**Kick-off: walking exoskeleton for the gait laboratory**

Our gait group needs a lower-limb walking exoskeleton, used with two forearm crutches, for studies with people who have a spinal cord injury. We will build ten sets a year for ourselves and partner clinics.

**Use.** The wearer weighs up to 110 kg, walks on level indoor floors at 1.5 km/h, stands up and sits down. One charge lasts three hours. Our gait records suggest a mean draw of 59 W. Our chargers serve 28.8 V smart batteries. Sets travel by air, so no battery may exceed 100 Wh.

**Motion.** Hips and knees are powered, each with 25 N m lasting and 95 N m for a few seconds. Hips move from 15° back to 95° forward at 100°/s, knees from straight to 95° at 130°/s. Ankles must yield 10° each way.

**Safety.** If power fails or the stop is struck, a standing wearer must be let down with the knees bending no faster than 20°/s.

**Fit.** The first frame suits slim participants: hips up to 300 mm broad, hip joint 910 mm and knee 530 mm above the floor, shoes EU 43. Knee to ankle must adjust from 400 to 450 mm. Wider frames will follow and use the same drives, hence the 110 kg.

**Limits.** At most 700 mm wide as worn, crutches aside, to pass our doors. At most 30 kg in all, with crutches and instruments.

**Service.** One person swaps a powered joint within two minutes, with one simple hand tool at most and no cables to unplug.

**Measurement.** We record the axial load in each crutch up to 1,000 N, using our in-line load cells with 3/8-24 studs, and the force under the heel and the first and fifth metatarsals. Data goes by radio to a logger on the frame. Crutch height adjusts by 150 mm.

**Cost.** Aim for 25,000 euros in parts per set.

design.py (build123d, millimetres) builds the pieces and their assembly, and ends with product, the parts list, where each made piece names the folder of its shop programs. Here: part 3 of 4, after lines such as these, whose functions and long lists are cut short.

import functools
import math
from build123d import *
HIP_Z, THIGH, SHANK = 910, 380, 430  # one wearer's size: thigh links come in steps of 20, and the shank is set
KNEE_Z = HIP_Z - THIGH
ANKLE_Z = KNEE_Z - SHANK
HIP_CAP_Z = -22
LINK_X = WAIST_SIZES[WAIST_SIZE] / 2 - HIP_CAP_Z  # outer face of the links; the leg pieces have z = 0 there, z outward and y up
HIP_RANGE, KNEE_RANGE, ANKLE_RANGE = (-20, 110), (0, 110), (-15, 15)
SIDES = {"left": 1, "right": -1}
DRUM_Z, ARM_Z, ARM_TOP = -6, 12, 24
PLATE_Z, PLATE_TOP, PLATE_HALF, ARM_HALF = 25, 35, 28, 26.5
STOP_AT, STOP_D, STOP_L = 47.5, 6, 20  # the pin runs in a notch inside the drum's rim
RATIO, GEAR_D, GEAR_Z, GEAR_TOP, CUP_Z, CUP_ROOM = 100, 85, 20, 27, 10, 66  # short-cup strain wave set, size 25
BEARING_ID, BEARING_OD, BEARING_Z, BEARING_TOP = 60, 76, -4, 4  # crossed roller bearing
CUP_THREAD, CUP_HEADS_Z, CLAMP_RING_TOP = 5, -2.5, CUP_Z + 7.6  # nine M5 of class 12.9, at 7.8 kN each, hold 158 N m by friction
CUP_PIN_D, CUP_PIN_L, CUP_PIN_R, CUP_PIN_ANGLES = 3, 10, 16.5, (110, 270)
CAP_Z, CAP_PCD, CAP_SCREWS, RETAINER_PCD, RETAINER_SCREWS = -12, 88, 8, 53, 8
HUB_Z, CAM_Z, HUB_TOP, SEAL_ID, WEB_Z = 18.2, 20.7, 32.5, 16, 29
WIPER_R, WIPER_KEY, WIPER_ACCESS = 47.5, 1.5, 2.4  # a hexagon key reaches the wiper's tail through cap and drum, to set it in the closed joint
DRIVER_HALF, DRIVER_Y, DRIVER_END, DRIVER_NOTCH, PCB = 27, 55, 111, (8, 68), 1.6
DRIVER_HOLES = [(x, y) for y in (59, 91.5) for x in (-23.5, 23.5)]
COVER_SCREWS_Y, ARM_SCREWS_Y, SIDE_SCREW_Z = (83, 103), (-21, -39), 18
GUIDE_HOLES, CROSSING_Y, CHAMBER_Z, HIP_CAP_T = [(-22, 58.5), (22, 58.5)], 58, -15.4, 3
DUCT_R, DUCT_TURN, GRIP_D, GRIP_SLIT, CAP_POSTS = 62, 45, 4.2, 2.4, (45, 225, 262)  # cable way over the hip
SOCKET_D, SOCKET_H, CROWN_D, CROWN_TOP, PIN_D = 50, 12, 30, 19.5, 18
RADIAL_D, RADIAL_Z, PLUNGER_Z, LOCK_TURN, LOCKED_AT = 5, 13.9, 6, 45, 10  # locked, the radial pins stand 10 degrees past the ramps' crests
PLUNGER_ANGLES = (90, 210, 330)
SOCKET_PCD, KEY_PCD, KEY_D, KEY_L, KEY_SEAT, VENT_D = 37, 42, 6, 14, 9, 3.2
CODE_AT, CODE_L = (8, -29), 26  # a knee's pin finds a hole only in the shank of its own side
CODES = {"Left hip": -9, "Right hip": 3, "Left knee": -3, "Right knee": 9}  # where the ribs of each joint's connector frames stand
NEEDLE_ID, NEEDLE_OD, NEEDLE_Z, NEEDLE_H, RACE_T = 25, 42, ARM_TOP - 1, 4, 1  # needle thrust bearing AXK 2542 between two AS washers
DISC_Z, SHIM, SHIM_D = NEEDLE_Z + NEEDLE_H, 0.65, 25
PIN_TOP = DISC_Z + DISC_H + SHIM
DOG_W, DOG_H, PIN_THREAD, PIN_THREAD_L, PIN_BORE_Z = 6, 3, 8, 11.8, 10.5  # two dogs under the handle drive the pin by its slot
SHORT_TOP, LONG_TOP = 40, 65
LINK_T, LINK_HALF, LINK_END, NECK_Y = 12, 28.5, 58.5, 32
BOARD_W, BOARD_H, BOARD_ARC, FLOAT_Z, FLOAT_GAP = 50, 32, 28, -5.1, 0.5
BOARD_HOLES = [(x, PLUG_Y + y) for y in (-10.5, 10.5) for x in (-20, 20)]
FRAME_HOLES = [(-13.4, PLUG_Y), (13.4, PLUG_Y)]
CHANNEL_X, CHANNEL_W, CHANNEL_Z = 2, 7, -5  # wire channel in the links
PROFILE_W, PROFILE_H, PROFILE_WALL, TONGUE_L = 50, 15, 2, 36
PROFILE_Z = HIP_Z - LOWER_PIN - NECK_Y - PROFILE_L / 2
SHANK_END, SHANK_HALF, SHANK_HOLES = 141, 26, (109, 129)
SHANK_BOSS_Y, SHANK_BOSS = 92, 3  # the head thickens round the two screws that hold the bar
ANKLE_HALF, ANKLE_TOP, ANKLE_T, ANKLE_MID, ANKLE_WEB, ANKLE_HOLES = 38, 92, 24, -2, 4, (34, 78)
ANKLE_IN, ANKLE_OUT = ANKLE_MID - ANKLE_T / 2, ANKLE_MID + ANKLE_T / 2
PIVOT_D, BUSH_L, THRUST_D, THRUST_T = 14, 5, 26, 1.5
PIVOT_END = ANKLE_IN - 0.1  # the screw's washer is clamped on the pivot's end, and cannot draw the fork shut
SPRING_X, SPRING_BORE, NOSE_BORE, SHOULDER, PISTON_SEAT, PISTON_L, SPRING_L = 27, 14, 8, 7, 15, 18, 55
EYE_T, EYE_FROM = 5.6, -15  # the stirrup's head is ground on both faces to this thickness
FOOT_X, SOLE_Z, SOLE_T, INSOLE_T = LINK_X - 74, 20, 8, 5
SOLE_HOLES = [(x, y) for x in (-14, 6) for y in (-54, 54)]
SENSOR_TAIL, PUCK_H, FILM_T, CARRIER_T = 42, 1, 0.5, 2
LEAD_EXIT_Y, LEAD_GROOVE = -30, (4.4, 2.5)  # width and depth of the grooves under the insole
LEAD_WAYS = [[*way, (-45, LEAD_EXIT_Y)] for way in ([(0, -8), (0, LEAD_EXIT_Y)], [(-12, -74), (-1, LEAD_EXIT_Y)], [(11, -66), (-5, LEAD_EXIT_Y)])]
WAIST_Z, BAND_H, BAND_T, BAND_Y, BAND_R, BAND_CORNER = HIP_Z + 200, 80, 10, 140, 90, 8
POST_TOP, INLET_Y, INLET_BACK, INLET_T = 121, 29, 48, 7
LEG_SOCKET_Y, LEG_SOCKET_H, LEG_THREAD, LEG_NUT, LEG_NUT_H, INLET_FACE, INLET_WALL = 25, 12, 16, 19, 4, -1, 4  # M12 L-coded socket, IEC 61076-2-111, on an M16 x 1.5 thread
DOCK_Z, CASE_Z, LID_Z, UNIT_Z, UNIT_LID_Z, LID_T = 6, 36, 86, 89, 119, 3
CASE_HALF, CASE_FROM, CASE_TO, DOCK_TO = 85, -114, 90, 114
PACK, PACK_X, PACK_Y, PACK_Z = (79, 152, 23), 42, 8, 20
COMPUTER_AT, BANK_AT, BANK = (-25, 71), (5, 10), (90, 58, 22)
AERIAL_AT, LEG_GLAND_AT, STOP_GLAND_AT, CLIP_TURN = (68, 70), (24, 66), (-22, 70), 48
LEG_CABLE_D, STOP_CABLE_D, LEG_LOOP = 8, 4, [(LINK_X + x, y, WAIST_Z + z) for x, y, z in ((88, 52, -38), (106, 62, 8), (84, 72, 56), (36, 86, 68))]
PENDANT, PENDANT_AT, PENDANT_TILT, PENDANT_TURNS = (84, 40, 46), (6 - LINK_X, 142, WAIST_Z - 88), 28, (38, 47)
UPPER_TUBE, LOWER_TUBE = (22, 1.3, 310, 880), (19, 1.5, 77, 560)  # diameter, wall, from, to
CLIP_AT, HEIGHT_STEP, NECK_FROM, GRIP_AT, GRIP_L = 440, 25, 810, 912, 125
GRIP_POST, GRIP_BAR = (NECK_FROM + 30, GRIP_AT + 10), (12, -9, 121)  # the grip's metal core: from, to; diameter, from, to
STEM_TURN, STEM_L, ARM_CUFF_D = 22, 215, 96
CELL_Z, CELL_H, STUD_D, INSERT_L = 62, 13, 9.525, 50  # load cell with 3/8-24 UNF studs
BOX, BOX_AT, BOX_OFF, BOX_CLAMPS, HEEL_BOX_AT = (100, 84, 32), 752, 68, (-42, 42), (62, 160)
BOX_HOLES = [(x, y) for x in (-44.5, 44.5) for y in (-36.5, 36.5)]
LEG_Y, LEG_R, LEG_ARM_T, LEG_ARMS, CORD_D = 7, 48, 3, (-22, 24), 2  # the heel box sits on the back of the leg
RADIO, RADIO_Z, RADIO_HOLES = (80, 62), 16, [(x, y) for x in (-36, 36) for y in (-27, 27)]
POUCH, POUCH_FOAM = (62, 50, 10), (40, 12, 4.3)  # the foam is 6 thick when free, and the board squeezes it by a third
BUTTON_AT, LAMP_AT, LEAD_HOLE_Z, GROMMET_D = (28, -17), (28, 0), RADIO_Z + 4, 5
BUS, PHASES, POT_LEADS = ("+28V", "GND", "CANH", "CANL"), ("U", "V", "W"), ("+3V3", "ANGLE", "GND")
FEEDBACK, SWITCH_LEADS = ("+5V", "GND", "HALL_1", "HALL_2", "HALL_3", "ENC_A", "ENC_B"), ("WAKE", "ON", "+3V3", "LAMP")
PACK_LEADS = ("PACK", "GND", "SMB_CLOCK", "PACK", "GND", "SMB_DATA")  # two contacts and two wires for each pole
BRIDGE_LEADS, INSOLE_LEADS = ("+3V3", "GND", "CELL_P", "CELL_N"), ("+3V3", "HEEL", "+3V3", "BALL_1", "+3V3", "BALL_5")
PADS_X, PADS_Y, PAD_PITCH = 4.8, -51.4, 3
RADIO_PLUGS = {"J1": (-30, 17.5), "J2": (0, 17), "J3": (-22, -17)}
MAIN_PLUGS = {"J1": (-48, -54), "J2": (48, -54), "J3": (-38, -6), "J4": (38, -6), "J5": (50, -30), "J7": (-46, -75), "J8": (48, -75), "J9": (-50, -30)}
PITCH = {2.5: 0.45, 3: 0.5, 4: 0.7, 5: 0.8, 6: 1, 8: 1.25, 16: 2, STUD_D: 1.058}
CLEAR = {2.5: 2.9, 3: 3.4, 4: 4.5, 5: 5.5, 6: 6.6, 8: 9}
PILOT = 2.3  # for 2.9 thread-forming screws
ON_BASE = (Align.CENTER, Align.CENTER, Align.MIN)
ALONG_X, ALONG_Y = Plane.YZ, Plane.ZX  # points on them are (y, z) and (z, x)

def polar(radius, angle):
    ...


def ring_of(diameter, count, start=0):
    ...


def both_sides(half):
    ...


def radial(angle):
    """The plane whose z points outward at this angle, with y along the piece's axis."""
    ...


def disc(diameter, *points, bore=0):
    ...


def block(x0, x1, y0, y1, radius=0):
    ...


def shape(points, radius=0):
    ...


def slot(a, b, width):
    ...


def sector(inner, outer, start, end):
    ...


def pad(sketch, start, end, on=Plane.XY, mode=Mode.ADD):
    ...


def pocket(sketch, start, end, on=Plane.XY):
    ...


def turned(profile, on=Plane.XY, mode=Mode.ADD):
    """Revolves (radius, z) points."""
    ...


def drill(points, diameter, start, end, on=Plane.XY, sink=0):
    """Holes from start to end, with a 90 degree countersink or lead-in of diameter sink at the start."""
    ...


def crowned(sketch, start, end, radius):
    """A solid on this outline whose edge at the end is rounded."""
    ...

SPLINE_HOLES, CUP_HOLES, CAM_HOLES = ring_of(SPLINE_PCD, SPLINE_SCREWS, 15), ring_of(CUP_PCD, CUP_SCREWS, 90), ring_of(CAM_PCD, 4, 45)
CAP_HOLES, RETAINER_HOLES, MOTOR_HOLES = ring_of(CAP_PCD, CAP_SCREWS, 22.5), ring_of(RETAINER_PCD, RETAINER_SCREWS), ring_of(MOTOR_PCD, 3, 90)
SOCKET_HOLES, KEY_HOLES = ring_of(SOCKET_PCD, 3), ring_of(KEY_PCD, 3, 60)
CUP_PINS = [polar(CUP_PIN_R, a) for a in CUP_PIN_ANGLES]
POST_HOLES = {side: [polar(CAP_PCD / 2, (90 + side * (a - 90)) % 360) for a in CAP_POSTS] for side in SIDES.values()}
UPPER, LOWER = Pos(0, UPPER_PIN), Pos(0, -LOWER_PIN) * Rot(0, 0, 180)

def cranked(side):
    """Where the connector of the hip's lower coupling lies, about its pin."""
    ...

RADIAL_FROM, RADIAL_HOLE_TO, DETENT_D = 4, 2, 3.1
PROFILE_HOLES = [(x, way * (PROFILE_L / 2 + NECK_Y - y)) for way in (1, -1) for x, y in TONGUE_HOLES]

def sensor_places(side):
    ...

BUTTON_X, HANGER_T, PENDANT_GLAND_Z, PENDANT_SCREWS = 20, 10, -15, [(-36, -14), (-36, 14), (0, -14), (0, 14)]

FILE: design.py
def make_height_clip():
    r = UPPER_TUBE[0] / 2
    with BuildPart() as clip:
        pad(disc(2 * r + 5) + block(-6, 6, 0, r + 11) + block(-11, 11, r + 8, r + 11, 1.4), -14, 14)  # with a lip for two fingers
        pocket(disc(2 * r) + shape(both_sides([(r - 0.6, 0), (r - 0.6, -6), (r + 3, -12), (r + 3, -20)])), -14, 14)
        drill([(0, 0)], 6.2, 0, r + 6, ALONG_Y)
    return clip.part


STEM = Pos(0, 0, GRIP_AT) * Rot(-STEM_TURN, 0, 0)
HANDGRIP = Plane((0, 0, GRIP_AT), (1, 0, 0), (0, -1, 0))


def make_grip_post():
    """Stands on the tube's end and is bonded into it; with the bar it carries 1,000 N from the hand."""
    (start, end), r, top = GRIP_POST, UPPER_TUBE[0] / 2, UPPER_TUBE[3]
    inner = r - UPPER_TUBE[1] - 0.05
    with BuildPart() as post:
        turned([(0, start), (inner - 0.6, start), (inner, start + 1), (inner, top), (r, top), (r, end), (0, end)])
        drill([(0, 0)], GRIP_BAR[0] + 0.1, -15, 15, HANDGRIP)
    return post.part


def make_grip_bar():
    diameter, start, end = GRIP_BAR
    with BuildPart() as bar:
        pad(disc(diameter), start, end, HANDGRIP)
        chamfer(bar.edges().filter_by(GeomType.CIRCLE), 0.5)
    return bar.part


def make_crutch_grip():
    """Neck, handgrip, stem and open forearm cuff in one."""
    r, stem, forward = ARM_CUFF_D / 2, Plane(STEM), HANDGRIP
    with BuildPart() as grip:
        turned([(0, NECK_FROM), (13.5, NECK_FROM), (14.5, NECK_FROM + 2), (17, GRIP_AT - 10), (17, GRIP_AT + 10), (12, GRIP_AT + 18), (0, GRIP_AT + 18)])
        turned([(0, 0), (14, 0), (14, 25), (16.5, 55), (16.5, 85), (15, GRIP_L - 14), (19, GRIP_L - 6), (19, GRIP_L - 2), (17, GRIP_L), (0, GRIP_L)], forward)
        pad(shape([(-10, GRIP_AT - 50), (-42, GRIP_AT - 10), (-10, GRIP_AT - 10)]), -4, 4, ALONG_X)  # gusset
        loft([stem * block(-12, 12, -13, 13, 8), stem.offset(STEM_L - 10) * block(-13, 13, -5, 7, 4)])
        pad(Pos(0, -r - 5) * sector(r, r + 4, -62, 242), STEM_L - 75, STEM_L, stem)
        pocket(shape([(-18, STEM_L - 76), (-75, STEM_L - 32), (-120, STEM_L - 28), (-120, STEM_L - 76)]), -60, 60, Plane(STEM * ALONG_X.location))
        drill([(0, 0)], UPPER_TUBE[0] + 0.2, NECK_FROM, GRIP_POST[1], sink=UPPER_TUBE[0] + 1.4)
        drill([(0, 0)], GRIP_BAR[0] + 0.2, GRIP_L, 0, forward)
        drill([(0, 0)], 26, GRIP_L, GRIP_L - 2, forward)
        drill([(NECK_FROM + 25, 0)], CLEAR[3], 0, 20, ALONG_Y)
        drill([(NECK_FROM + 25, 0)], 6.5, 14, 20, ALONG_Y)
    return grip.part


# ---------------------------------------------------------------- radio boxes (z = 0 under the floor)
def box_outline(more=0):
    return block(-BOX[0] / 2 - more, BOX[0] / 2 + more, -BOX[1] / 2 - more, BOX[1] / 2 + more, 6 + more)


def box_shell():
    pad(box_outline(), 0, BOX[2])
    pocket(box_outline(-2) - disc(9, *BOX_HOLES), 2, BOX[2])
    pad(disc(7, *RADIO_HOLES), 2, RADIO_Z)
    x, y = POUCH[0] / 2 + 0.4, POUCH[1] / 2 + 0.4
    pad(block(-x - 2, x + 2, -y - 2, y + 2, 3) - block(-x, x, -y, y, 2), 2, 5.5)  # fence round the cell
    drill(RADIO_HOLES, PILOT, RADIO_Z, RADIO_Z - 9)
    pocket(block(-7, 7, RADIO_Z + 2, RADIO_Z + 11, 2), -BOX[0] / 2, 2 - BOX[0] / 2, ALONG_X)  # to the USB socket that charges the cell
    drill(BOX_HOLES, PILOT, BOX[2], BOX[2] - 9)


def make_crutch_box():
    r, centre = UPPER_TUBE[0] / 2, (BOX_OFF, BOX[2] / 2)
    with BuildPart() as box:
        box_shell()
        for x in BOX_CLAMPS:
            pad(disc(2 * r + 7, centre) + block(BOX[1] / 2 - 1, BOX_OFF + r + 12, centre[1] - 9, centre[1] + 5), x - 6, x + 6, ALONG_X)
            drill([(x, BOX_OFF + r + 7.5)], CLEAR[3], centre[1], BOX[2])
            drill([(x, BOX_OFF + r + 7.5)], PILOT, centre[1], 0)
        pocket(disc(2 * r, centre) + block(BOX_OFF, 100, centre[1] - 0.6, centre[1] + 0.6), -60, 60, ALONG_X)  # slit collars
        for x, way in ((x, way) for x in BOX_CLAMPS for way in (1, -1)):
            drill([centre], 2 * r, x + 6 * way, x, ALONG_X, sink=2 * r + 1.4)
        drill([(LEAD_HOLE_Z, RADIO_PLUGS["J2"][0])], 4, BOX[1] / 2, BOX[1] / 2 - 3, ALONG_Y, sink=6)  # lead
    return box.part


def make_heel_box():
    low, outer, centre = -BOX[1] / 2, LEG_R + LEG_ARM_T, Pos(LEG_Y - HEEL_BOX_AT[0], 0)
    with BuildPart() as box:
        box_shell()
        for y in LEG_ARMS:
            pad(centre * sector(LEG_R, outer, -78, 78) + block(-6, 1, -10, 10), y - 6, y + 6, ALONG_Y)  # arms round the leg
            pocket(centre * sector(outer - 0.2, outer + CORD_D + 0.6, -30, 30), y - CORD_D / 2 - 0.3, y + CORD_D / 2 + 0.3, ALONG_Y)  # eye for the cord
            drill([(y, centre.position.X + 18)], 4, -60, 60, ALONG_X)
        drill([(LEAD_HOLE_Z, RADIO_PLUGS["J3"][0])], GROMMET_D, low, low + 3, ALONG_Y)  # lead
    return box.part


def make_grommet():
    r = GROMMET_D / 2
    with BuildPart() as grommet:
        turned([(1, -3.5), (r, -3.5), (r + 1, -2), (r, -2), (r, 0), (r + 1.5, 0), (r + 1.5, 1.5), (r, 1.5), (1.8, 8), (1, 8)])
    return grommet.part


def make_heel_cord():
    """Tied through the box's eye, round the leg and round the ankle joint's body."""
    r, x = LEG_R + LEG_ARM_T + CORD_D / 2, LINK_X + ANKLE_OUT - FOOT_X + CORD_D / 2
    corners = [(x, way * (ANKLE_HALF + CORD_D / 2) - LEG_Y) for way in (1, -1)]
    rear, front = (polar(r, math.degrees(math.atan2(y, x) + math.copysign(math.acos(r / math.hypot(x, y)), y))) for x, y in corners)
    with BuildPart() as cord:
        with BuildLine() as loop:
            FilletPolyline(rear, *corners, front, radius=0.6 * CORD_D)
            ThreePointArc(front, (-r, 0), rear)
        path = loop.wire()
        sweep(Plane(path @ 0, z_dir=path % 0) * disc(CORD_D), path)
        with Locations(polar(r + 0.5, -110)):
            Sphere(1.4 * CORD_D)  # knot
    return cord.part


def make_box_lid():
    with BuildPart() as lid:
        add(crowned(box_outline(), BOX[2], BOX[2] + LID_T, 2))
        pocket(Sketch() + [slot((x, -22), (x, 22), 5) for x in (-28, -12, 4)], BOX[2] + LID_T - 1.2, BOX[2] + LID_T)
        drill(BOX_HOLES, CLEAR[3], BOX[2], BOX[2] + LID_T)
        drill([BUTTON_AT], 10.8, BOX[2], BOX[2] + LID_T)
        drill([LAMP_AT], 5.2, BOX[2], BOX[2] + LID_T)
    return lid.part


def make_radio_board():
    with BuildPart() as board:
        pad(block(-RADIO[0] / 2, RADIO[0] / 2, -RADIO[1] / 2, RADIO[1] / 2, 2), 0, PCB)
        drill(RADIO_HOLES, 3.2, 0, PCB)
    return board.part


def make_box_button():
    with BuildPart() as button:
        pad(block(-6, 6, -6, 6), 0, 4)
        turned([(0, 4), (3, 4), (3, 11), (5, 11), (5, 19), (4, 20), (0, 20)])
    return button.part


# ================================================================ standard parts
@functools.cache
def make_screw(name):
    kind, size = name.split()
    d, length = map(float, size.lstrip("M").split("x"))
    r, tip = d / 2, [(0, -length), (0.38 * d, -length), (d / 2, 0.12 * d - length)]
    cap = {2.5: 2.25, 3: 2.75, 4: 3.5, 5: 4.25, 6: 5}.get(d)
    button = 5.25 if d == 6 else 0.95 * d
    profile, top = {
        "ISO4762": lambda: (tip + [(r, 0), (cap, 0), (cap, 0.9 * d), (0.9 * cap, d), (0, d)], d),
        "ISO7380": lambda: (tip + [(r, 0), (button, 0), (button, 0.08 * d), (0.85 * button, 0.28 * d), (0.42 * button, 0.55 * d), (0, 0.55 * d)], 0.55 * d),
        "ISO10642": lambda: (tip + [(r, -0.62 * d), (1.12 * d, 0), (0, 0)], 0),
        "ISO4026": lambda: (tip + [(r, 0), (0, 0)], 0),
        "TAPPING": lambda: ([(0, -length), (0.1 * d, -length), (r, 0.8 * d - length), (r, 0), (button, 0), (button, 0.48 * d), (0.62 * d, 0.83 * d), (0, 0.83 * d)], 0.83 * d),
    }[kind]()
    with BuildPart() as screw:
        turned(profile)
        recess = block(-0.45 * d, 0.45 * d, -0.1 * d, 0.1 * d) + block(-0.1 * d, 0.1 * d, -0.45 * d, 0.45 * d) if kind == "TAPPING" else shape(ring_of((0.58 if kind == "ISO4026" else 0.72) * d, 6))
        pocket(recess, top - 0.4 * d, top)
    return screw.part


def make_dowel(diameter, length):
    with BuildPart() as dowel:
        Cylinder(diameter / 2, length, align=ON_BASE)
        chamfer(dowel.edges().filter_by(GeomType.CIRCLE), min(diameter, length) / 10)
    return dowel.part


# ================================================================ what each piece is
ALLOY, SHEET, STEEL, STAINLESS, HARD_STAINLESS = "aluminium 7075-T6", "aluminium 5052-H32", "alloy steel 42CrMo4", "stainless steel 304", "stainless steel 420"
NITRIDING_STEEL = "nitriding steel 41CrAlMo7"
BRIGHT, BLACK, CLOTH_BLACK, GREY = "aluminium", "#17181a plastic", "#121311 fabric", "#a9a9a6 plastic"
GEAR = "strain wave reducer, short cup component set 25, 100 to 1, 47 N m, 110 N m peak"
BEARING = "crossed roller bearing 60 x 76 x 8, sealed, 8.6 kN"
PLUNGER = "ball plunger M6 x 15, socket, steel, heavy spring, 36 to 50 N, with thread lock patch"  # with the friction of the greased radial pins, up to 9 N m to release
NEEDLES = "needle thrust bearing AXK 2542 with two AS washers, 25 x 42 x 4, 58 kN static"
STOP_BUTTON = "emergency stop button 16 mm, 34 mm head, twist release, 1 NC"
MOTORS = {joint: f"flat brushless outer-rotor motor 90 mm, {volts} V 90 W, {torque} N m, with Hall sensors and 6400-pulse encoder" for joint, volts, torque in (("Hip", 36, 0.56), ("Knee", 24, 0.44))}
SCREW_KINDS = {"Cap screw": "ISO4762", "Button screw": "ISO7380", "Countersunk screw": "ISO10642", "Set screw": "ISO4026", "Tapping screw": "TAPPING"}
PIECES = {}


def made(material, finish, *names):
    PIECES.update({name: {"folder": name.lower().replace(" ", "_"), "material": material, "finish": finish} for name in names})


def bought(name, what, material, finish, grams, **words):
    PIECES[name] = {"bought": what, "material": material, "finish": finish, "grams": grams, **words}


def handed(*names):
    return [f"{side} {name}" for name in names for side in ("Left", "Right")]


def threads(points, d, start, end, male=False, pitch=None):
    return [{"male": male, "d": d, "pitch": pitch or PITCH[d], "from": [x, y, start], "to": [x, y, end]} for x, y in points]


CENTRE = [(0, 0)]
made(ALLOY, BRIGHT, "Motor plate", "Bearing carrier", "Bearing retainer", "Output cap", "Upper handle", "Lower handle", "Thigh lower end", "Thigh profile", "Shank bar", "Shin frame",
     "Shin lug", "Ankle body", "Waist band", "Cell insert", "Grip post", *handed("hip arm", "knee arm", "thigh head", "shank head"))
made(ALLOY, "#1b1c1e anodised", "Back plate", "Side support", "Strap plate", *handed("waist post"))
made(ALLOY, "#1b1c1e anodised", *handed("sole plate"))
made(NITRIDING_STEEL, "blackened steel", "Socket")

made(STEEL, "blackened steel", "Main pin")
made(STEEL, "steel", "Input hub", "Clamp ring", "Grip bar")
made(STAINLESS, "stainless steel", "Ankle pivot")
made(HARD_STAINLESS, "stainless steel", "Stirrup")
made("phosphor bronze", "bronze", "Ankle piston")
made("spring steel", "steel", "Ankle spring")
made(SHEET, "#1b1c1e anodised", "Dock plate")
made("aluminium 6061-T6", BRIGHT, "Upper tube", "Lower tube", "Tip tube")
made("PA12", BLACK, "Motor cover", "Knee arm cover", "Knee filler", "Hip cable guide", "Link cover", "Thigh clamp", "Thigh shell", "Shin shell", "Cable clip",
     "Pendant case", "Tube collar", "Height clip", "Crutch grip", "Sensor carrier", *handed("hip arm cover", "hip cap", "cable inlet"),
     *[f"{joint} {half} frame" for joint in CODES for half in ("female", "male")])
made("PA12", "#3b3d3e plastic", "Battery dock", "Controller case", "Controller lid", "Heel box", "Box lid")
made("PA12", GREY, "Central unit case", "Central unit lid", "Crutch box")
made("PA12", "#f2c600 plastic", "Pendant lid")
PIECES["Crutch box lid"] = {**PIECES["Box lid"], "finish": GREY}
made("TPU", "#1b86b4 plastic", "Tip sleeve")
made("TPU", "#55585f plastic", *handed("insole"))
made("fabric", CLOTH_BLACK, "Waist belt", "Belt hook tab", "Waist loop strap", "Waist hook strap", "Belt keeper", "Thigh cuff", "Thigh strap", "Thigh hook tab", "Calf strap",
     "Calf hook tab", "Shin pad")
made("foam", CLOTH_BLACK, "Back pad", "Wing pad")
made("FR4", "green plastic", "Drive board", "Connector board", "Link board", "Hip inlet board", "Main board", "Radio board")
for joint, motor in MOTORS.items():
    bought(f"{joint} motor stator", motor, "steel", "copper", 370, threads=threads(MOTOR_HOLES, 5, PLATE_TOP, PLATE_TOP + 8))
    bought(f"{joint} motor rotor", motor, "steel", "steel", 260, threads=threads(CENTRE, 4, HUB_Z + 0.3, HUB_Z + 9))
bought("Circular spline", GEAR, "cast iron", "grey steel", 115)
bought("Flexspline", GEAR, "alloy steel", "bright steel", 35)
bought("Wave generator", GEAR, "bearing steel", "bright steel", 90, threads=threads(CAM_HOLES, 3, CAM_Z, GEAR_TOP))
bought("Output bearing inner ring", BEARING, "bearing steel", "ground steel", 45)
bought("Output bearing outer ring", BEARING, "bearing steel", "ground steel", 49)
bought("Shaft key", "parallel key DIN 6885 A 3 x 3 x 8", "steel", "steel", 0.5)
bought("Hub washer", "large washer ISO7093 M4, 12 x 1", "steel", "zinc steel", 0.8)
bought("Input seal", "rotary shaft seal 16 x 24 x 3, nbr", "rubber NBR", "black rubber", 1.3)
bought("Potentiometer", "membrane potentiometer arc 100 x 90, 300 degrees, 10 kohm, self-adhesive, with leads", "PET", "black plastic", 2)
bought("Wiper", "sprung wiper pin M3 x 7 for membrane potentiometers, with 1.5 hexagon socket and thread lock patch", "stainless steel", "stainless steel", 0.3, threads=threads(CENTRE, 3, -7, -0.3, True))
bought("Thermal pad", "thermal gap pad 38 x 9 x 3.5, 3 W/mK", "silicone", "grey rubber", 3.5)
bought("Disc spring", "disc spring DIN 2093 A, 35.5 x 18.3 x 2, 5190 N", "spring steel", "blackened steel", 11.4)
bought("Thrust bearing race", NEEDLES, "bearing steel", "ground steel", 7)
bought("Thrust bearing cage", NEEDLES, "bearing steel", "ground steel", 14)
bought("Plunger body", PLUNGER, "mild steel", "blackened steel", 2.53, threads=threads(CENTRE, 6, -15, 0, True))
bought("Plunger ball", PLUNGER, "hardened steel", "steel", 0.175)
for half, kind in (("Female", "socket"), ("Male", "pin header")):
    unit = f"board-to-board {kind}, 14 turned contacts in two rows, 2.54 pitch, 3 A a contact"
    bought(f"{half} connector", unit, "PBT", "black plastic", 1)
    bought(f"{half} contacts", unit, "brass", "gold", 1.3)
bought("Ankle bush", "wrapped composite bush 14 x 16 x 5", "bronze", "bronze", 2)
bought("Thrust washer", "PTFE-lined composite thrust washer 14 x 26 x 1.5", "bronze", "bronze", 4.5)
bought("Pivot washer", "large washer ISO7093 M6, 18 x 1.6", "stainless steel", "stainless steel", 2.8)
bought("Handle shim", "set of shim rings DIN 988, 18 x 25, picked from 0.1 to 0.5 thick", "steel", "steel", 1.2)
bought("Heel cord", "braided cord 2 mm, 500 long", "fabric", "#b9a06a fabric", 1.2)
bought("Lead grommet", "sleeved grommet for a 5 mm hole, 2 mm wall and 2 mm cable", "rubber", "black rubber", 0.2)
bought("Force sensor", "force-sensing resistor 18 mm with puck and leads, self-adhesive", "PET", "grey plastic", 0.5)
for side in ("Left", "Right"):
    bought(f"{side} shoe sole", f"laced sports shoe EU 43, {side.lower()}", "foam", "#b9b4ad rubber", 170)
    bought(f"{side} shoe upper", f"laced sports shoe EU 43, {side.lower()}", "fabric", CLOTH_BLACK, 110)
bought("Leg socket", "M12 power panel socket, L-coded, 4 pins, 63 V, 16 A, M16 x 1.5, with leads", "brass", "chrome", 18, threads=threads(CENTRE, LEG_THREAD, -10, 0, True, 1.5))
bought("Strap clip", "spring clip for 50 mm webbing", "steel", "chrome", 4)
bought("Battery pack", "lithium-ion smart battery 28.8 V 3.3 Ah, 94.7 Wh, high-drain cells for 15 A, keyed, with protection, thermistor and SMBus", "ABS", "#e9e6df plastic", 560)
bought("Battery connector", "battery blade connector, 4 blades, 15 A", "PBT", "black plastic", 6)
bought("Aerial", "2.4 GHz swivel antenna on SMA bulkhead", "ABS", "#e6e0d0 plastic", 16, threads=threads(CENTRE, 6.35, -8, 0, True, 0.706))
bought("Aerial nut", "SMA panel nut 1/4-36", "brass", "brass", 0.5, threads=threads(CENTRE, 6.35, 0, 2, False, 0.706))
bought("Leg gland", "cable gland M16 x 1.5, for 5 to 10 mm", "PA6", "black plastic", 7, threads=threads(CENTRE, 16, -8, 0, True, 1.5))
bought("Stop gland", "cable gland M12 x 1.5, for 3 to 6.5 mm", "PA6", "black plastic", 4, threads=threads(CENTRE, 12, -8, 0, True, 1.5))
for name, d, pitch, height, grams in (("Leg gland nut", 16, 1.5, 4, 3.8), ("Stop gland nut", 12, 1.5, 4, 2.8), ("Socket nut", LEG_THREAD, 1.5, LEG_NUT_H, 3.8)):
    bought(name, f"panel lock nut M{d} x {pitch}", "brass", "chrome", grams, threads=threads(CENTRE, d, 0, height, False, pitch))
bought("Computer", "single-board computer 85 x 56, 5 V 4 W, with Bluetooth", "FR4", "green plastic", 46)
bought("Power bank", "USB power bank 5 V, 37 Wh, with on/off button, protection and thermistor", "ABS", "white plastic", 180)
bought("Radio cell", "lithium pouch cell 105060, 3.7 V, 3 Ah, with protection and thermistor", "aluminium", "aluminium", 58)
bought("Foam strip", "foam strip 40 x 12 x 6, self-adhesive", "foam", "black rubber", 0.3)
bought("Box button", "latching push switch 12 x 12 for boards, with cap", "PA6", "white plastic", 2)
bought("Stop button body", STOP_BUTTON, "PA6", "black plastic", 10, threads=threads(CENTRE, 16, -9.5, -0.5, True, 1))
bought("Stop button head", STOP_BUTTON, "PA6", "red plastic", 6)
bought("Power switch", "latching push switch 16 mm with ring lamp, 36 V, with leads", "stainless steel", "#17181a anodised", 12, threads=threads(CENTRE, 16, -10, 0, True, 1))
bought("Switch nut", "panel nut M16 x 1", "PA6", "grey plastic", 1.5, threads=threads(CENTRE, 16, 0, 4, False, 1))
bought("Reflector", "round reflector 26 mm, self-adhesive", "acrylic", "#7a3a32 plastic", 1.5)
bought("Load cell", "in-line load cell 250 lb, 3/8-24 studs, with lead", "stainless steel", "stainless steel", 17,
       threads=threads(CENTRE, STUD_D, -11, 0, True) + threads(CENTRE, STUD_D, CELL_H, CELL_H + 11, True))
bought("Ferrule", "rubber crutch ferrule for 19 mm tube", "rubber", "black rubber", 70)
for name, d, length, grams in (("Stop pin", STOP_D, STOP_L, 4.44), ("Radial pin", RADIAL_D, 10, 1.54), ("Key pin", KEY_D, KEY_L, 3.1), ("Code pin", KEY_D, CODE_L, 5.77), ("Cup pin", CUP_PIN_D, CUP_PIN_L, 0.55)):
    bought(name, f"hardened dowel pin {d} m6 x {length}, steel, ISO 8734", "hardened steel, 60 HRC", "ground steel", grams)
PIECES.update({name: {"bought": size} for name, size in (("O-ring", "ORING 67x1"), ("Shin rod", "ISO2338 8x100"), ("Clip pin", "ISO2338 6x30"))})

# ================================================================ assembly
PLACES, BODIES = {}, {"waist": []}
JOINS, JOINTS, STOPS, COUPLES, FOLLOWERS, SPRINGS, DRIVES, HARNESSES = ([] for _ in range(8))
UP, DOWN, FLIP = (0, 0, 1), (0, 0, -1), Rot(180, 0, 0)


def tidy(vector):
    return [round(v, 3) + 0 for v in vector]


class Bench:
    """A sub-assembly. It notes where each copy lies, which body it moves with, and the way it comes in."""

    def __init__(self, name, body, frame=Location(), steps=None):
        self.name, self.body, self.frame, self.steps = name, body, frame, [] if steps is None else steps

    def at(self, place=Location(), body=None):
        return Bench(self.name, body or self.body, self.frame * place, self.steps)

    def aside(self, name, place=Location(), body=None):
        return Bench(f"{self.name} {name}", body or self.body, self.frame * place)

    def point(self, x, y, z):
        return tidy((self.frame * Pos(x, y, z)).position)

    def points(self, *points):
        return [self.point(*point) for point in points]

    def way(self, x, y, z):
        return tidy((self.frame * Pos(x, y, z)).position - self.frame.position)

    def step(self, names, way, travel, path=None, **words):
        move = {"path": [self.way(*p) for p in path]} if path else {"from": self.way(*way), "travel": travel}
        self.steps.append({"put": names, **(move if self.steps and "in_place" not in words else {}), **words})

    def copy(self, piece, place=Location(), body=None):
        PLACES.setdefault(piece, []).append(self.frame * place)
        name = f"{piece}-{len(PLACES[piece])}"
        BODIES.setdefault(body or self.body, []).append(name)
        return name

    def put(self, piece, *places, way=UP, travel=90, join=None, **words):
        names = [self.copy(piece, place) for place in places or [Location()]]
        self.step(names, way, travel, **words)
        JOINS.extend([name, *join] for name in names if join)
        return names[0]

    def screws(self, piece, points, z, way=1, on=Plane.XY):
        """Walking shakes them, so all that go into metal take medium thread lock."""
        kind, size = piece.rsplit(" ", 1)
        piece += "" if kind == "Tapping screw" else ", thread lock"
        PIECES[piece] = {"bought": f"{SCREW_KINDS[kind]} {size}"}
        places = [on.location * Pos(x, y, z) * (FLIP if way < 0 else Location()) for x, y in points]
        return self.put(piece, *places, way=tuple(on.z_dir * way), travel=60)

    def take(self, group, way=UP, travel=90, **words):
        self.steps.append({"group": group.name, "steps": group.steps})
        self.step([f"@{group.name}"], way, travel, **words)

    def joint(self, name, kind, on, at=(0, 0, 0), axis=UP, moves=None, **words):
        JOINTS.append({"name": name, "type": kind, "on": on, "moves": moves or name, "at": self.point(*at), "axis": self.way(*axis), **words})

    def end(self, copy, by, at, out, row=None, **words):
        return {"on": copy, "by": by, "at": self.point(*at), "out": self.way(*out), **({"row": self.way(*row)} if row else {}), **words}

    def hold(self, at, along, **words):
        return {"at": self.point(*at), "along": self.way(*along), **words}


def leg_frame(side, z):
    return Plane((side * LINK_X, 0, z), (0, side, 0), (side, 0, 0)).location


# ---------------------------------------------------------------- wiring
FREE_LENGTHS = {
    **{f"{joint} {name}": [length] for joint in CODES for name, length in (("bus", 67), ("phases", 48), ("feedback", 35), ("angle", 56))},
    **{title: lengths for name, lengths in (("hip crossing", [16, 102, 58]), ("thigh", [238]), ("leg cable", [295, 135, 25, 52]), ("pack", [130]), ("aerial", [72, 97]),
                                            ("heel radio box cell", [28]), ("crutch radio box cell", [28])) for title in handed(name)},
    "Left post": [125],
    "Right post": [129],
    "Left insole": [38, 58, 51, 58, 200, 18],
    "Right insole": [38, 58, 51, 58, 180, 18],
    "Power switch": [29],
    "Stop cable": [58, 23, 195, 23, 29],
    "Computer supply": [25.5],
    "Left load cell": [40, 150, 133, 141, 722, 18],
    "Right load cell": [40, 612, 133, 141, 237, 18],
}
COLOURS = ("red", "black", "yellow", "green", "blue", "white", "grey")
JOINT_AMPS, LEG_AMPS, PACK_AMPS, PHASE_AMPS = 5, 7.5, 15, 6.3  # without end; a phase takes 22 A for the seconds of peak torque
TWISTED = {"dressed": True, "cover": "twisted"}


def harness(name, after, ends, runs, holds=None, **words):
    """Each run is its ends, holds and the points between them, and may end in a table of further words."""
    lengths, listed = iter(FREE_LENGTHS.get(name, ())), []
    for run in runs:
        *stations, more = run if isinstance(run[-1], dict) else (*run, {"dressed": True})
        via = [item for station in stations[:-1] for item in ([station, next(lengths, 0)] if isinstance(station, str) else [station])]
        listed.append({"via": via + stations[-1:], **more})
    HARNESSES.append({"name": name, "after": after, "ends": ends, "holds": holds or {}, "runs": listed, **words})


def one_to_one(nets, a, b, size, amps, colours=COLOURS):
    return [[net, f"{a}.{k}", f"{b}.{k}", f"{size} {colour}", amps] for k, (net, colour) in enumerate(zip(nets, colours), 1)]


def bus_wires(a, b, amps=JOINT_AMPS):
    """Supply and return, sized for the leg's fuse, and the data pair."""
    return one_to_one(BUS, a, b, "AWG18 silicone", amps)[:2] + one_to_one(BUS, a, b, "AWG26 silicone", 0.05)[2:]


def plug_on(board, ref, **words):
    return {"board": board, "ref": ref, **words}


def bus_plug(board, ref, **words):
    """A bus harness is soldered to its loose board or socket on the bench, and ends in a keyed Micro-Fit plug with AWG18 contacts."""
    return plug_on(board, ref, amps=8.5, **words)


def wire_module(fixed, title, after, inlet, board, stator, foil):
    tongue, way = PLATE_TOP + 5.6, fixed.points
    harness(f"{title} bus", after, {"coupling": plug_on(inlet, "J2", out=fixed.way(*UP), after=inlet), "drive": bus_plug(board, "J1", fitted_in_place=True)},
            [["coupling", *way((3.5, 67.5, 24), (3, 65.7, 33), (2.5, 63.5, 44), (1.5, 61, 56), (0, 67.5, 63)), "drive"]], wires=bus_wires("coupling", "drive"))
    harness(f"{title} phases", after, {"motor": fixed.end(stator, "lead", (14, 50.5, tongue), UP, (1, 0, 0)), "drive": plug_on(board, "J2")},
            [["motor", *way((14, 50.8, 54), (14.5, 54.5, 62.5), (15, 62.5, 64.6), (16, 71, 63)), "drive"]], wires=one_to_one(PHASES, "motor", "drive", "AWG16 silicone", PHASE_AMPS, COLOURS[2:]))
    harness(f"{title} feedback", after, {"motor": fixed.end(stator, "lead", (-14, 50.5, tongue), UP, (1, 0, 0)), "drive": plug_on(board, "J3")},
            [["motor", *way((-14, 51, 50), (-15.5, 58, 57), (-17, 65, 51)), "drive"]], wires=one_to_one(FEEDBACK, "motor", "drive", "AWG28", 0.05))
    harness(f"{title} angle", after, {"foil": fixed.end(foil, "lead", (-10.5, 60, PLATE_Z - 1.8), (0, 1, 0), (1, 0, 0)), "drive": plug_on(board, "J4", fitted_in_place=True)},
            [["foil", *way((-8.5, 65, 22.5), (-4.5, 66.5, 26), (-4, 66, 35), (-3, 62, 47), (5, 58.5, 53)), "drive"]], wires=one_to_one(POT_LEADS, "foil", "drive", "AWG28", 0.01))


def wire_over_hip(fixed, title, side, after, inlet, outlet, guide, cap):
    """The slit bores of guide and cap grip the soft wires, and only the loop between them flexes."""
    duct, lower = fixed.at(Rot(0, 0, -90 + side * DUCT_TURN)), fixed.at(LOWER * cranked(side))
    harness(f"{title} crossing", after, {"above": bus_plug(inlet, "J3", after=inlet), "below": plug_on(outlet, "J3" if side > 0 else "J2", out=fixed.way(*DOWN), after=outlet)},
            [["above", fixed.point(0, CROSSING_Y - 2, CHAMBER_Z + 2.5), "guide"], ["guide", fixed.point(0, 0, CHAMBER_Z), "cap", {}],
             ["cap", *duct.points((DUCT_R - 1.5, 0, -9), (DUCT_R, 0, -3), (DUCT_R + 1, -side * 8, 3.5)), lower.point(-side * 9, PADS_Y - 7, 3.5), "below"]],
            {"guide": fixed.hold((0, 47, CHAMBER_Z), (0, -1, 0), by=guide), "cap": duct.hold((50, 0, CHAMBER_Z), (1, 0, 0), by=cap)}, wires=bus_wires("above", "below"))


def in_channel(seat, *levels):
    return seat.points(*[(CHANNEL_X, y, (CHANNEL_Z - LINK_T) / 2 - 0.5) for y in levels])


def wire_post(seat, title, side, after, board, socket):
    bend = seat.points(*[(side * x, INLET_Y, z) for x, z in ((side * CHANNEL_X + 3, -9), (side * CHANNEL_X + 9, -9), (25, -8.5), (30.5, -14), (33, -22), (40, -25))])
    harness(f"{title} post", after, {"coupling": bus_plug(board, "J2"), "socket": seat.end(socket, "lead", (side * INLET_BACK, LEG_SOCKET_Y, INLET_FACE - 10), DOWN, (0, 1, 0))},
            [["coupling", *in_channel(seat, -22, -10, 12, 22), *bend, "socket", TWISTED]], wires=bus_wires("coupling", "socket", LEG_AMPS))


def wire_thigh(head, end, title, side, after, above, below):
    harness(f"{title} thigh", after, {"hip": plug_on(above, "J3" if side > 0 else "J2", out=head.way(side, 0.4, -1), after=above), "knee": bus_plug(below, "J2", fitted_in_place=True)},
            [["hip", *in_channel(head, -26, 10, 50, 66), *in_channel(end, 66, 50, 10, -22), "knee", TWISTED]], wires=bus_wires("hip", "knee"))


def wire_cell(box, after, cell, board):
    y = RADIO_PLUGS["J1"][1]
    harness(f"{box.name.capitalize()} cell", after, {"cell": box.end(cell, "lead", (-31, y, 7), (-1, 0, 0), (0, 1, 0)), "board": plug_on(board, "J1")},
            [["cell", *box.points((-40, y, 7), (-45.5, y, 13.5)), "board"]], wires=one_to_one(("CELL", "GND"), "cell", "board", "AWG26", 0.3))


def wire_insole(sole, box, title, side, after, sensors, board, insole_copy, shoe, grommet):
    """The lead is taped to the shoe's collar, and crosses the ankle in a free loop."""
    ends = {f"film{k}": sole.at(place).end(film, "lead", (0, SENSOR_TAIL, PUCK_H + FILM_T / 2), (0, 1, 0), (1, 0, 0)) for k, (place, film) in enumerate(zip(sensor_places(side), sensors))}
    inside, loop = (sole.points(*[(-side * x, y, z) for x, y, z in way]) for way in (((37.5, -28, 5), (33, -10, 22)), ((36, 6, 60), (50, 26, 60), (44, 68, 54), (18, 90, 56))))
    x = RADIO_PLUGS["J3"][0]
    harness(f"{title} insole", after, {**ends, "board": plug_on(board, "J3", fitted_in_place=True)},
            [[film, sole.point(side * (way[1][0] - 3), LEAD_EXIT_Y + math.copysign(3, way[0][1] - LEAD_EXIT_Y), LEAD_GROOVE[1] / 2), "meet"] for film, way in zip(ends, LEAD_WAYS)]
            + [["meet", *inside, "collar"], ["collar", *loop, box.point(x, -62, LEAD_HOLE_Z), "wall", {}], ["wall", "board"]],
            {"meet": sole.hold((-side * 26, LEAD_EXIT_Y, LEAD_GROOVE[1] / 2), (-side, 0, 0), by="glue", on=insole_copy), "collar": sole.hold((-side * 33, 0, 40), UP, by="tape", on=shoe),
             "wall": box.hold((x, 1 - BOX[1] / 2, LEAD_HOLE_Z), (0, 1, 0), by=grommet)},
            wires=[[net, f"film{k // 2}.{k % 2 + 1}", f"board.{k + 1}", "AWG30 black", 0.01] for k, net in enumerate(INSOLE_LEADS)])


def cores(nets, amps):
    return [[net, str(k), str(k), colour, amps if k < 3 else 0.05] for k, (net, colour) in enumerate(zip(nets, COLOURS), 1)]


def pack_nets(n):
    return [net if net == "GND" else f"{net}_{n}" for net in PACK_LEADS]


def pack_wires(n):
    """Either pack may feed both legs alone. Each of the dock's two power blades has two leads, side by side."""
    kinds = {"PACK": ("AWG18 silicone red", PACK_AMPS / 2), "SMB_CLOCK": ("AWG24 yellow", 0.01), "SMB_DATA": ("AWG24 green", 0.01), "GND": ("AWG18 silicone black", PACK_AMPS / 2)}
    pins = sorted(range(len(PACK_LEADS)), key=lambda k: list(kinds).index(PACK_LEADS[k]))
    return [[pack_nets(n)[k], f"dock.{lead}", f"board.{k + 1}", *kinds[PACK_LEADS[k]]] for lead, k in enumerate(pins, 1)]


def wire_back_unit(back, band, pendant, after, board, contacts, glands, aerials, clips, sockets, stop):
    world = Bench("", "waist")
    for n, (hand, side) in enumerate(SIDES.items(), 1):
        title, way, (y, z) = hand.capitalize(), -side, LEG_GLAND_AT
        nets = [net if net == "GND" else f"{net}_{n}" for net in BUS]
        post, clip = world.at(leg_frame(side, HIP_Z) * UPPER), band.at(clip_place(side))
        harness(f"{title} leg cable", after, {"plug": post.end(sockets[n - 1], "M12 power 4", (side * INLET_BACK, LEG_SOCKET_Y, INLET_FACE + LEG_SOCKET_H), UP, (0, 1, 0)),
                                              "strip": back.hold((way * 68, y, z), (-way, 0, 0), by="strip"), "board": plug_on(board, f"J{n + 2}", fitted_in_place=True)},
                [["plug", *world.points(*[(side * px, py, pz) for px, py, pz in LEG_LOOP]), "clip", {}], ["clip", world.point(side * 140, 190, WAIST_Z + 34), "gland", "strip", {}],
                 ["strip", *back.points((way * 54, 20, 71), (way * 42, 4, 79)), "board"]],
                {"clip": clip.hold((13, 0, 7), (0, side, 0), by=clips[n - 1]), "gland": back.hold((way * (CASE_HALF + 8), y, z), (-way, 0, 0), by=glands[n - 1])},
                cables=[{"kind": "4x1.0 silicone cable, twisted in pairs", "d": LEG_CABLE_D, "from": "plug", "to": "strip", "cores": cores(nets, LEG_AMPS)}],
                wires=[[net, f"strip.{a}", f"board.{b}", f"1.0 mm2 silicone {colour}", amps] for net, a, b, colour, amps in cores(nets, LEG_AMPS)])
        harness(f"{title} pack", after, {"dock": back.end(contacts[n - 1], "lead", (way * PACK_X, PACK_Y - 9, PACK_Z), (0, -1, 0), (1, 0, 0), pitch=3), "board": plug_on(board, f"J{n}")},
                [["dock", *back.points((way * 48, -30, 20), (way * 66, -52, 24), (way * 70, -54, 40), (way * 69, -54, 68), (way * 58, -54, 79)), "board"]],
                wires=pack_wires(n))
        harness(f"{title} aerial", after, {"aerial": back.end(aerials[n - 1], "lead", (way * (CASE_HALF - 9), *AERIAL_AT), (-way, 0, 0)), "board": plug_on(board, f"J{n + 6}", exit=back.way(way, 0, 0))},
                [["aerial", back.point(way * 62, 52, 56), "tape", *back.points((way * 62, -30, 46), (way * 61, -66, 48)), "board"]],
                {"tape": back.hold((way * 62, 12, CASE_Z + 3.2), (0, -1, 0), by="tape", on="Controller case-1")}, cables=[{"kind": "coax", "d": 1.13, "from": "aerial", "to": "board"}])
    (y, z), loop = STOP_GLAND_AT, world.points((-112, 136, 1056), (-106, 160, 1050), (-124, 192, 1054), (-138, 213, 1074))
    nets, wall = ("STOP", "COIL"), -PENDANT[0] / 2
    harness("Stop cable", after, {"button": pendant.end(stop[2], "solder", (BUTTON_X, 0, -33), DOWN, (0, 1, 0), pitch=8, after="Switch nut-2"), "near": pendant.hold((wall + 16, 0, PENDANT_GLAND_Z), (-1, 0, 0), by="strip"),
                                  "far": back.hold((69, y, z), (-1, 0, 0), by="strip"), "board": plug_on(board, "J5", fitted_in_place=True)},
            [["button", *pendant.points((12, 0, -41), (-2, 0, -30)), "near"], ["near", "pendant", *loop, "case", "far", {}], ["far", back.point(55, -27, 67), "board"]],
            {"pendant": pendant.hold((wall - 7, 0, PENDANT_GLAND_Z), (-1, 0, 0), by=stop[1]), "case": back.hold((CASE_HALF + 7, y, z), (-1, 0, 0), by=stop[0])},
            cables=[{"kind": "grey 2x0.25 cable", "d": STOP_CABLE_D, "from": "near", "to": "far", "cores": cores(nets, 0.02)}],
            wires=one_to_one(nets, "button", "near", "0.25 mm2", 0.02) + one_to_one(nets, "far", "board", "0.25 mm2", 0.02))


def wire_power_switch(back, after, switch, board):
    (y, z), (x, plug_y) = STOP_GLAND_AT, MAIN_PLUGS["J9"]
    harness("Power switch", after, {"switch": back.end(switch, "lead", (20 - CASE_HALF, y, z), (1, 0, 0), (0, 1, 0)), "board": plug_on(board, "J9")},
            [["switch", *back.points((x - 6, y - 1, z + 2), (x, plug_y, z - 3)), "board"]], wires=one_to_one(SWITCH_LEADS, "switch", "board", "AWG26", 0.01))


def wire_central_unit(back, computer, bank):
    x, y, z = COMPUTER_AT[0] - 31.5, COMPUTER_AT[1] - 29, UNIT_Z + 7 + 2 * PCB
    harness("Computer supply", bank, {"bank": back.end(bank, "lead", (BANK_AT[0] - BANK[0] / 2, 7, z), (-1, 0, 0)), "computer": back.end(computer, "micro USB", (x, y, z), (0, -1, 0), (1, 0, 0))},
            [["bank", "computer", {}]], cables=[{"kind": "USB cable", "d": 2.8, "from": "bank", "to": "computer", "amps": 1}])


def wire_crutch(stick, box, title, side, after, cell, board, lower, upper, shell):
    """The lead is taped up the tube; its spare length is coiled under the left box, and over the right tip."""
    thin, thick = LOWER_TUBE[0] / 2 + 1.3, UPPER_TUBE[0] / 2 + 1.3
    tapes = {"foot": ((0, thin, 100), lower), "low": ((0, thin, 250), lower), "middle": ((side * thick, 0, 380), upper), "high": ((side * thick, 0, 520), upper)}
    x, z = (104, 592) if side > 0 else (46, 104)
    coil = stick.points(*[(x - polar(24, 30 * k)[0], 12 + k / 5, z + polar(24, 30 * k)[1]) for k in range(1, 37)])
    harness(f"{title} load cell", after, {"cell": stick.end(cell, "lead", (0, 14, CELL_Z + CELL_H / 2), (0, 1, 0)), "board": plug_on(board, "J2", fitted_in_place=True)},
            [["cell", stick.point(0, 24, 79), "foot", *coil * (side < 0), "low", stick.point(side * 13, 13, UPPER_TUBE[2]), "middle", stick.point(side * 18, 2, CLIP_AT), "high", *coil * (side > 0),
              *stick.points((side * 24, 11, 700), (side * 18, 9, 738)), "wall", "board", TWISTED]],
            {"wall": box.hold((0, BOX[1] / 2 - 1, LEAD_HOLE_Z), (0, -1, 0), by="glue", on=shell), **{name: stick.hold(at, UP, by="tape", on=tube) for name, (at, tube) in tapes.items()}},
            wires=one_to_one(BRIDGE_LEADS, "cell", "board", "AWG28", 0.01, ("red", "black", "orange", "brown")))


def fit_release(seat, name, handle_piece, top, along):
    """Main pin and handle; the socket is matched to them and given its plungers."""
    lock = seat.at(body=name)
    pin = lock.aside(name)
    shaft = pin.put("Main pin")
    for angle in PLUNGER_ANGLES:
        pin.at(radial(angle - LOCKED_AT).location).put("Radial pin", Pos(0, RADIAL_Z, RADIAL_FROM), travel=20, join=(shaft, "press"))
    lock.take(pin, DOWN)
    seat.step([seat.copy("Thrust bearing race", Pos(0, 0, NEEDLE_Z)), lock.copy("Thrust bearing cage", Pos(0, 0, NEEDLE_Z + RACE_T))], UP, 30)
    lock.put("Disc spring")
    lock.put("Handle shim", Pos(0, 0, PIN_TOP - SHIM))  # picked so that locking presses the spring 0.6 together
    lock.step([lock.copy(handle_piece), *along], UP, 90)
    lock.screws(f"Countersunk screw M{PIN_THREAD}x{top - 20}", CENTRE, top)
    seat.put("Socket", way=DOWN, turn={"at": seat.point(0, 0, 0), "axis": seat.way(*UP), "angle": -LOCK_TURN})
    seat.joint(name, "hinge", seat.body, range=[0, LOCK_TURN])
    for k, angle in enumerate(PLUNGER_ANGLES, 1):
        bore, detent = seat.at(radial(angle).location * Pos(0, PLUNGER_Z, PIN_D / 2)), f"{name} detent {k}"
        ball = bore.copy("Plunger ball", FLIP, detent)
        bore.step([bore.copy("Plunger body", FLIP), ball], UP, 25)
        bore.joint(detent, "slide", seat.body, range=[0, 1])
        FOLLOWERS.append({"joint": detent, "between": [ball, shaft], "toward": -1})
    JOINTS[-4]["holds_by"] = [ball, shaft]


def solder_connector(plug, half, board, way):
    housing, contacts = plug.copy(f"{half} connector"), plug.copy(f"{half} contacts")
    plug.step([housing, contacts], way, 30)
    JOINS.append([contacts, board, "solder"])


def fit_male_plug(seat, joint, piece="Connector board"):
    plug = seat.aside(piece.lower())
    board = plug.put(piece, Pos(0, 0, ARM_Z) * Rot(0, 180, 0))
    solder_connector(plug, "Male", board, DOWN)
    plug.put(f"{joint} male frame", way=DOWN)
    seat.take(plug, DOWN)
    seat.screws("Button screw M2.5x8", BOARD_HOLES, ARM_Z - PCB - 2, -1)
    return board


def fit_link(seat, joint, crank=0):
    """Screws a link to its socket and lays the floating board in."""
    seat.screws("Countersunk screw M6x22", SOCKET_HOLES, -LINK_T, -1)
    seat = seat.at(cranked(crank))
    plug = seat.aside(f"floating board {len(PLACES.get('Female connector', [])) + 1}")
    board = plug.put("Connector board", Pos(0, 0, FLOAT_Z)) if crank else plug.put("Link board", Pos(0, 0, FLOAT_Z + PCB) * Rot(0, 180, 0))
    solder_connector(plug, "Female", board, UP)
    plug.put(f"{joint} female frame")
    plug.screws("Tapping screw 2.2x6.5", FRAME_HOLES, FLOAT_Z, -1)
    seat.take(plug, DOWN)
    return board, f"@{plug.name}", seat


def fit_dowels(seat, link):
    """They fill the lower half of the socket's notches; the module's keys take the upper half."""
    seat.put("Key pin", *[Pos(x, y, -KEY_SEAT) for x, y in KEY_HOLES], travel=30, join=(link, "press"))


def close_link(seat):
    seat.put("Link cover", way=DOWN)
    seat.screws("Countersunk screw M2.5x14", BOARD_HOLES, -LINK_T - 2.5, -1)


def joint_module(hand, joint, upper, lower):
    side, hip, name = SIDES[hand], joint == "hip", f"{hand} {joint}"
    fixed = Bench(f"{name} module", upper, leg_frame(side, HIP_Z if hip else KNEE_Z))
    output, rotor, title = fixed.at(body=lower), fixed.at(body=f"{name} rotor"), name.capitalize()
    plate = fixed.put("Motor plate")
    stop = fixed.put("Stop pin", Pos(0, STOP_AT, PLATE_TOP - STOP_L), join=(plate, "press"))
    fixed.put("Input seal", Pos(0, 0, WEB_Z), way=DOWN, join=(plate, "press"))
    foil = fixed.put("Potentiometer", way=DOWN, join=(plate, "glue"))
    motor = [fixed.copy(f"{joint.capitalize()} motor stator"), rotor.copy(f"{joint.capitalize()} motor rotor")]
    fixed.step(motor, UP, 60)
    fixed.screws("Countersunk screw M5x12", MOTOR_HOLES, WEB_Z, -1)
    rotor.put("Shaft key", path=[(3, 0, 0), (0, 0, -40)])
    wave = rotor.aside("input")
    cam = wave.put("Wave generator")
    wave.put("Input hub", way=DOWN)
    wave.screws("Countersunk screw M3x8", CAM_HOLES, HUB_Z, -1)
    rotor.take(wave, DOWN)
    rotor.put("Hub washer", Pos(0, 0, HUB_Z - 1), way=DOWN)
    rotor.screws("Button screw M4x8", CENTRE, HUB_Z - 1, -1)
    fixed.put("O-ring", Pos(0, 0, GEAR_TOP + 0.4), way=DOWN)
    pinned = output.aside("cup")
    cup, ring = pinned.put("Flexspline"), pinned.put("Clamp ring")
    pinned.put("Cup pin", *[Pos(x, y, CUP_Z - 3) for x, y in CUP_PINS], travel=40, join=(ring, "press"))  # they keep the ring's threads under the cup's holes, and clock the cap to both
    gear = fixed.aside("gear")  # the two splines are meshed while the cup is round
    gear.put("Bearing carrier")
    gear.put("O-ring", Pos(0, 0, GEAR_Z - 0.4))
    gear.take(pinned)
    gear.put("Circular spline")
    fixed.take(gear, DOWN)  # the wave generator goes in last, turned slowly by the rotor
    fixed.screws("Cap screw M3x20", SPLINE_HOLES, 13, -1)
    drum = output.aside("drum")
    arm = drum.put(f"{title} arm")
    drum.put("Wiper", Pos(0, -WIPER_R, ARM_TOP))
    drum.step([fixed.copy("Output bearing inner ring", Pos(0, 0, BEARING_Z)), output.copy("Output bearing outer ring", Pos(0, 0, BEARING_Z))], DOWN, 40)
    if not hip:
        drum.at(LOWER).put("Code pin", Pos(side * CODE_AT[0], CODE_AT[1], ARM_Z + KEY_SEAT - CODE_L), way=DOWN, join=(arm, "press"))
    output.take(drum, DOWN)
    fixed.put("Bearing retainer", way=DOWN)
    fixed.screws("Countersunk screw M3x10", RETAINER_HOLES, BEARING_Z - 3, -1)
    output.put("Output cap", way=DOWN)
    output.screws("Countersunk screw M4x12", CAP_HOLES, CAP_Z, -1)
    output.screws("Cap screw M5x20", CUP_HOLES, CUP_HEADS_Z, -1)
    fixed.put("Thermal pad", join=(plate, "glue"))  # it holds by its own tack
    board = fixed.copy("Drive board", Pos(0, 0, PLATE_TOP))  # its fork is slid round the upper handle's neck, and the two are lowered together
    for seat, end, carrier, top, along in ((fixed.at(UPPER), "upper", plate, LONG_TOP, [board]), (output.at(LOWER), "lower", arm, SHORT_TOP, [])):
        fit_release(seat, f"{name} {end} release", f"{end.capitalize()} handle", top, along)
        seat.put("Key pin", *[Pos(x, y, ARM_Z + KEY_SEAT - KEY_L) for x, y in KEY_HOLES], way=DOWN, join=(carrier, "press"))
    inlet = fit_male_plug(fixed.at(UPPER), title, "Hip inlet board" if hip else "Connector board")
    fixed.screws("Button screw M2.5x6", DRIVER_HOLES, PLATE_TOP + PCB)
    guide = fixed.put("Hip cable guide" if hip else "Knee filler", way=DOWN)
    wire_module(fixed, title, fixed.screws("Cap screw M3x10", GUIDE_HOLES, ARM_Z - 4, -1), inlet, board, motor[0], foil)
    if hip:
        outlet = fit_male_plug(output.at(LOWER * cranked(side)), title)
        cap = output.put(f"{title} cap", way=DOWN)
        wire_over_hip(fixed, title, side, output.screws("Countersunk screw M3x14", POST_HOLES[side], HIP_CAP_Z, -1), inlet, outlet, guide, cap)
    output.put(f"{title} arm cover" if hip else "Knee arm cover")
    fixed.put("Motor cover")
    for way in (1, -1):
        output.at(LOWER * cranked(side * hip)).screws("Button screw M3x8", [(y, SIDE_SCREW_Z) for y in ARM_SCREWS_Y], way * (ARM_HALF + 2.5), way, ALONG_X)
        fixed.screws("Button screw M3x8", [(y, SIDE_SCREW_Z) for y in COVER_SCREWS_Y], way * 30.3, way, ALONG_X)
    axis, travel = (0, 0, -side if hip else side), HIP_RANGE if hip else KNEE_RANGE
    fixed.joint(name, "hinge", upper, axis=axis, moves=lower, range=travel)
    fixed.joint(rotor.body, "hinge", upper, axis=axis)
    STOPS.extend({"joint": name, "at": angle, "between": [arm, stop]} for angle in travel)
    COUPLES.append({"follows": rotor.body, "drive": name, "ratio": -RATIO, "between": [cam, cup], "unit": True})
    DRIVES.append({"joint": name, "by": motor, "rated": 39 if hip else 31, "peak": 110, "speed": 120 if hip else 155, "brake": False})
    return fixed

def thigh_link(hand):
    side = SIDES[hand]
    link = Bench(f"{hand} thigh link", f"{hand} thigh", leg_frame(side, PROFILE_Z))
    tube = link.put("Thigh profile", Pos(0, 0, -LINK_T / 2))
    for piece, place in ((f"{hand.capitalize()} thigh head", Pos(0, HIP_Z - PROFILE_Z) * LOWER), ("Thigh lower end", Pos(0, KNEE_Z - PROFILE_Z) * UPPER)):
        seat = link.at(place)
        fit_dowels(seat, seat.put(piece, way=(0, -1, 0), join=(tube, "glue")))  # epoxy fills the tongue's play
    link.screws("Button screw M6x12", PROFILE_HOLES, (PROFILE_H - LINK_T) / 2)
    return link


def shank_and_foot(hand):
    side, title = SIDES[hand], hand.capitalize()
    shank = Bench(f"{hand} lower leg", f"{hand} shank", leg_frame(side, ANKLE_Z))
    foot = Bench(f"{hand} sole", f"{hand} foot", Pos(side * FOOT_X, 0, SOLE_Z))
    ankle = foot.at(foot.frame.inverse() * shank.frame)
    stirrup = ankle.put("Stirrup")
    ankle.put("Ankle bush", Pos(0, 0, ANKLE_MID - BUSH_L / 2), join=(stirrup, "press"))
    for z, way in ((EYE_T / 2, UP), (-EYE_T / 2 - THRUST_T, DOWN)):
        ankle.put("Thrust washer", Pos(0, 0, ANKLE_MID + z), way=way, travel=15, join=(stirrup, "glue"))  # they take the sideways moment of the foot
    plate = foot.put(f"{title} sole plate", way=(-side, 0, 0), travel=130)
    foot.screws("Countersunk screw M5x14", [(side * x, y) for x, y in SOLE_HOLES], SOLE_T)
    top = foot.aside("insole", Pos(0, 0, SOLE_T))
    insole_copy, sensors = top.put(f"{title} insole", join=(plate, "glue")), []  # double-sided tape, which also shuts pockets and grooves
    for place in sensor_places(side):
        carrier = top.put("Sensor carrier", place, way=DOWN, travel=20, join=(insole_copy, "glue"))
        sensors.append(top.put("Force sensor", place, way=DOWN, travel=20, join=(carrier, "glue")))
    foot.take(top, path=[(0, 0, 5), (-side * 130, 0, 0)])
    body = shank.put("Ankle body")
    shank.put("Shank bar", way=DOWN)
    shank.screws("Countersunk screw M5x20", [(0, y) for y in ANKLE_HOLES], ANKLE_WEB)
    head = shank.at(Pos(0, SHANK) * LOWER)
    shank.take(foot, (0, -1, 0))
    shank.put("Ankle pivot")
    shank.put("Pivot washer", Pos(0, 0, PIVOT_END - 1.6), way=DOWN, travel=20)
    shank.screws("Button screw M6x12", CENTRE, PIVOT_END - 1.6, -1)
    for x, where in ((-side * SPRING_X, "front"), (side * SPRING_X, "rear")):
        bore, name = shank.at(Pos(x, SHOULDER, ANKLE_MID) * Rot(-90, 0, 0)), f"{hand} ankle {where} piston"
        piston = bore.at(body=name).put("Ankle piston")
        spring = bore.put("Ankle spring", Pos(0, 0, PISTON_L))
        bore.screws("Set screw M16x16", CENTRE, PISTON_L + SPRING_L + 16)
        bore.joint(name, "slide", shank.body, range=[0, 8])
        STOPS.append({"joint": name, "at": 0, "between": [piston, body]})
        FOLLOWERS.append({"joint": name, "between": [piston, stirrup], "toward": -1})
        SPRINGS.append({"copy": spring, "from": [name, bore.point(0, 0, PISTON_L)], "to": [shank.body, bore.point(0, 0, PISTON_L + SPRING_L)]})
    fit_dowels(head, head.put(f"{title} shank head"))
    head.screws("Countersunk screw M5x20", [(0, y) for y in SHANK_HOLES], SHANK_BOSS)
    shank.joint(f"{hand} ankle", "hinge", shank.body, (0, 0, ANKLE_MID), (0, 0, -side), foot.body, range=ANKLE_RANGE, holds_by=[piston, stirrup], after={f"{hand} hip": 48, f"{hand} knee": 62})
    STOPS.extend({"joint": f"{hand} ankle", "at": angle, "between": [stirrup, body]} for angle in ANKLE_RANGE)
    return shank, top, sensors, body


def radio_box(bench, piece, lid):
    """Returns the box, its board and the call that shuts it once its lead is plugged."""
    box = bench.aside("radio box")
    shell = box.put(piece)
    cell = box.put("Radio cell", Pos(0, 0, 2))
    card = box.aside("board")
    board = card.put("Radio board", Pos(0, 0, RADIO_Z))
    card.put("Box button", Pos(*BUTTON_AT, RADIO_Z + PCB), join=(board, "solder"))
    card.put("Foam strip", Pos(0, 0, RADIO_Z - POUCH_FOAM[2]), way=DOWN, join=(board, "glue"))
    box.take(card)
    wire_cell(box, box.screws("Tapping screw 2.9x9.5", RADIO_HOLES, RADIO_Z + PCB), cell, board)

    def shut():
        bench.put(lid)
        bench.screws("Tapping screw 2.9x9.5", BOX_HOLES, BOX[2] + LID_T)

    return box, shell, board, shut
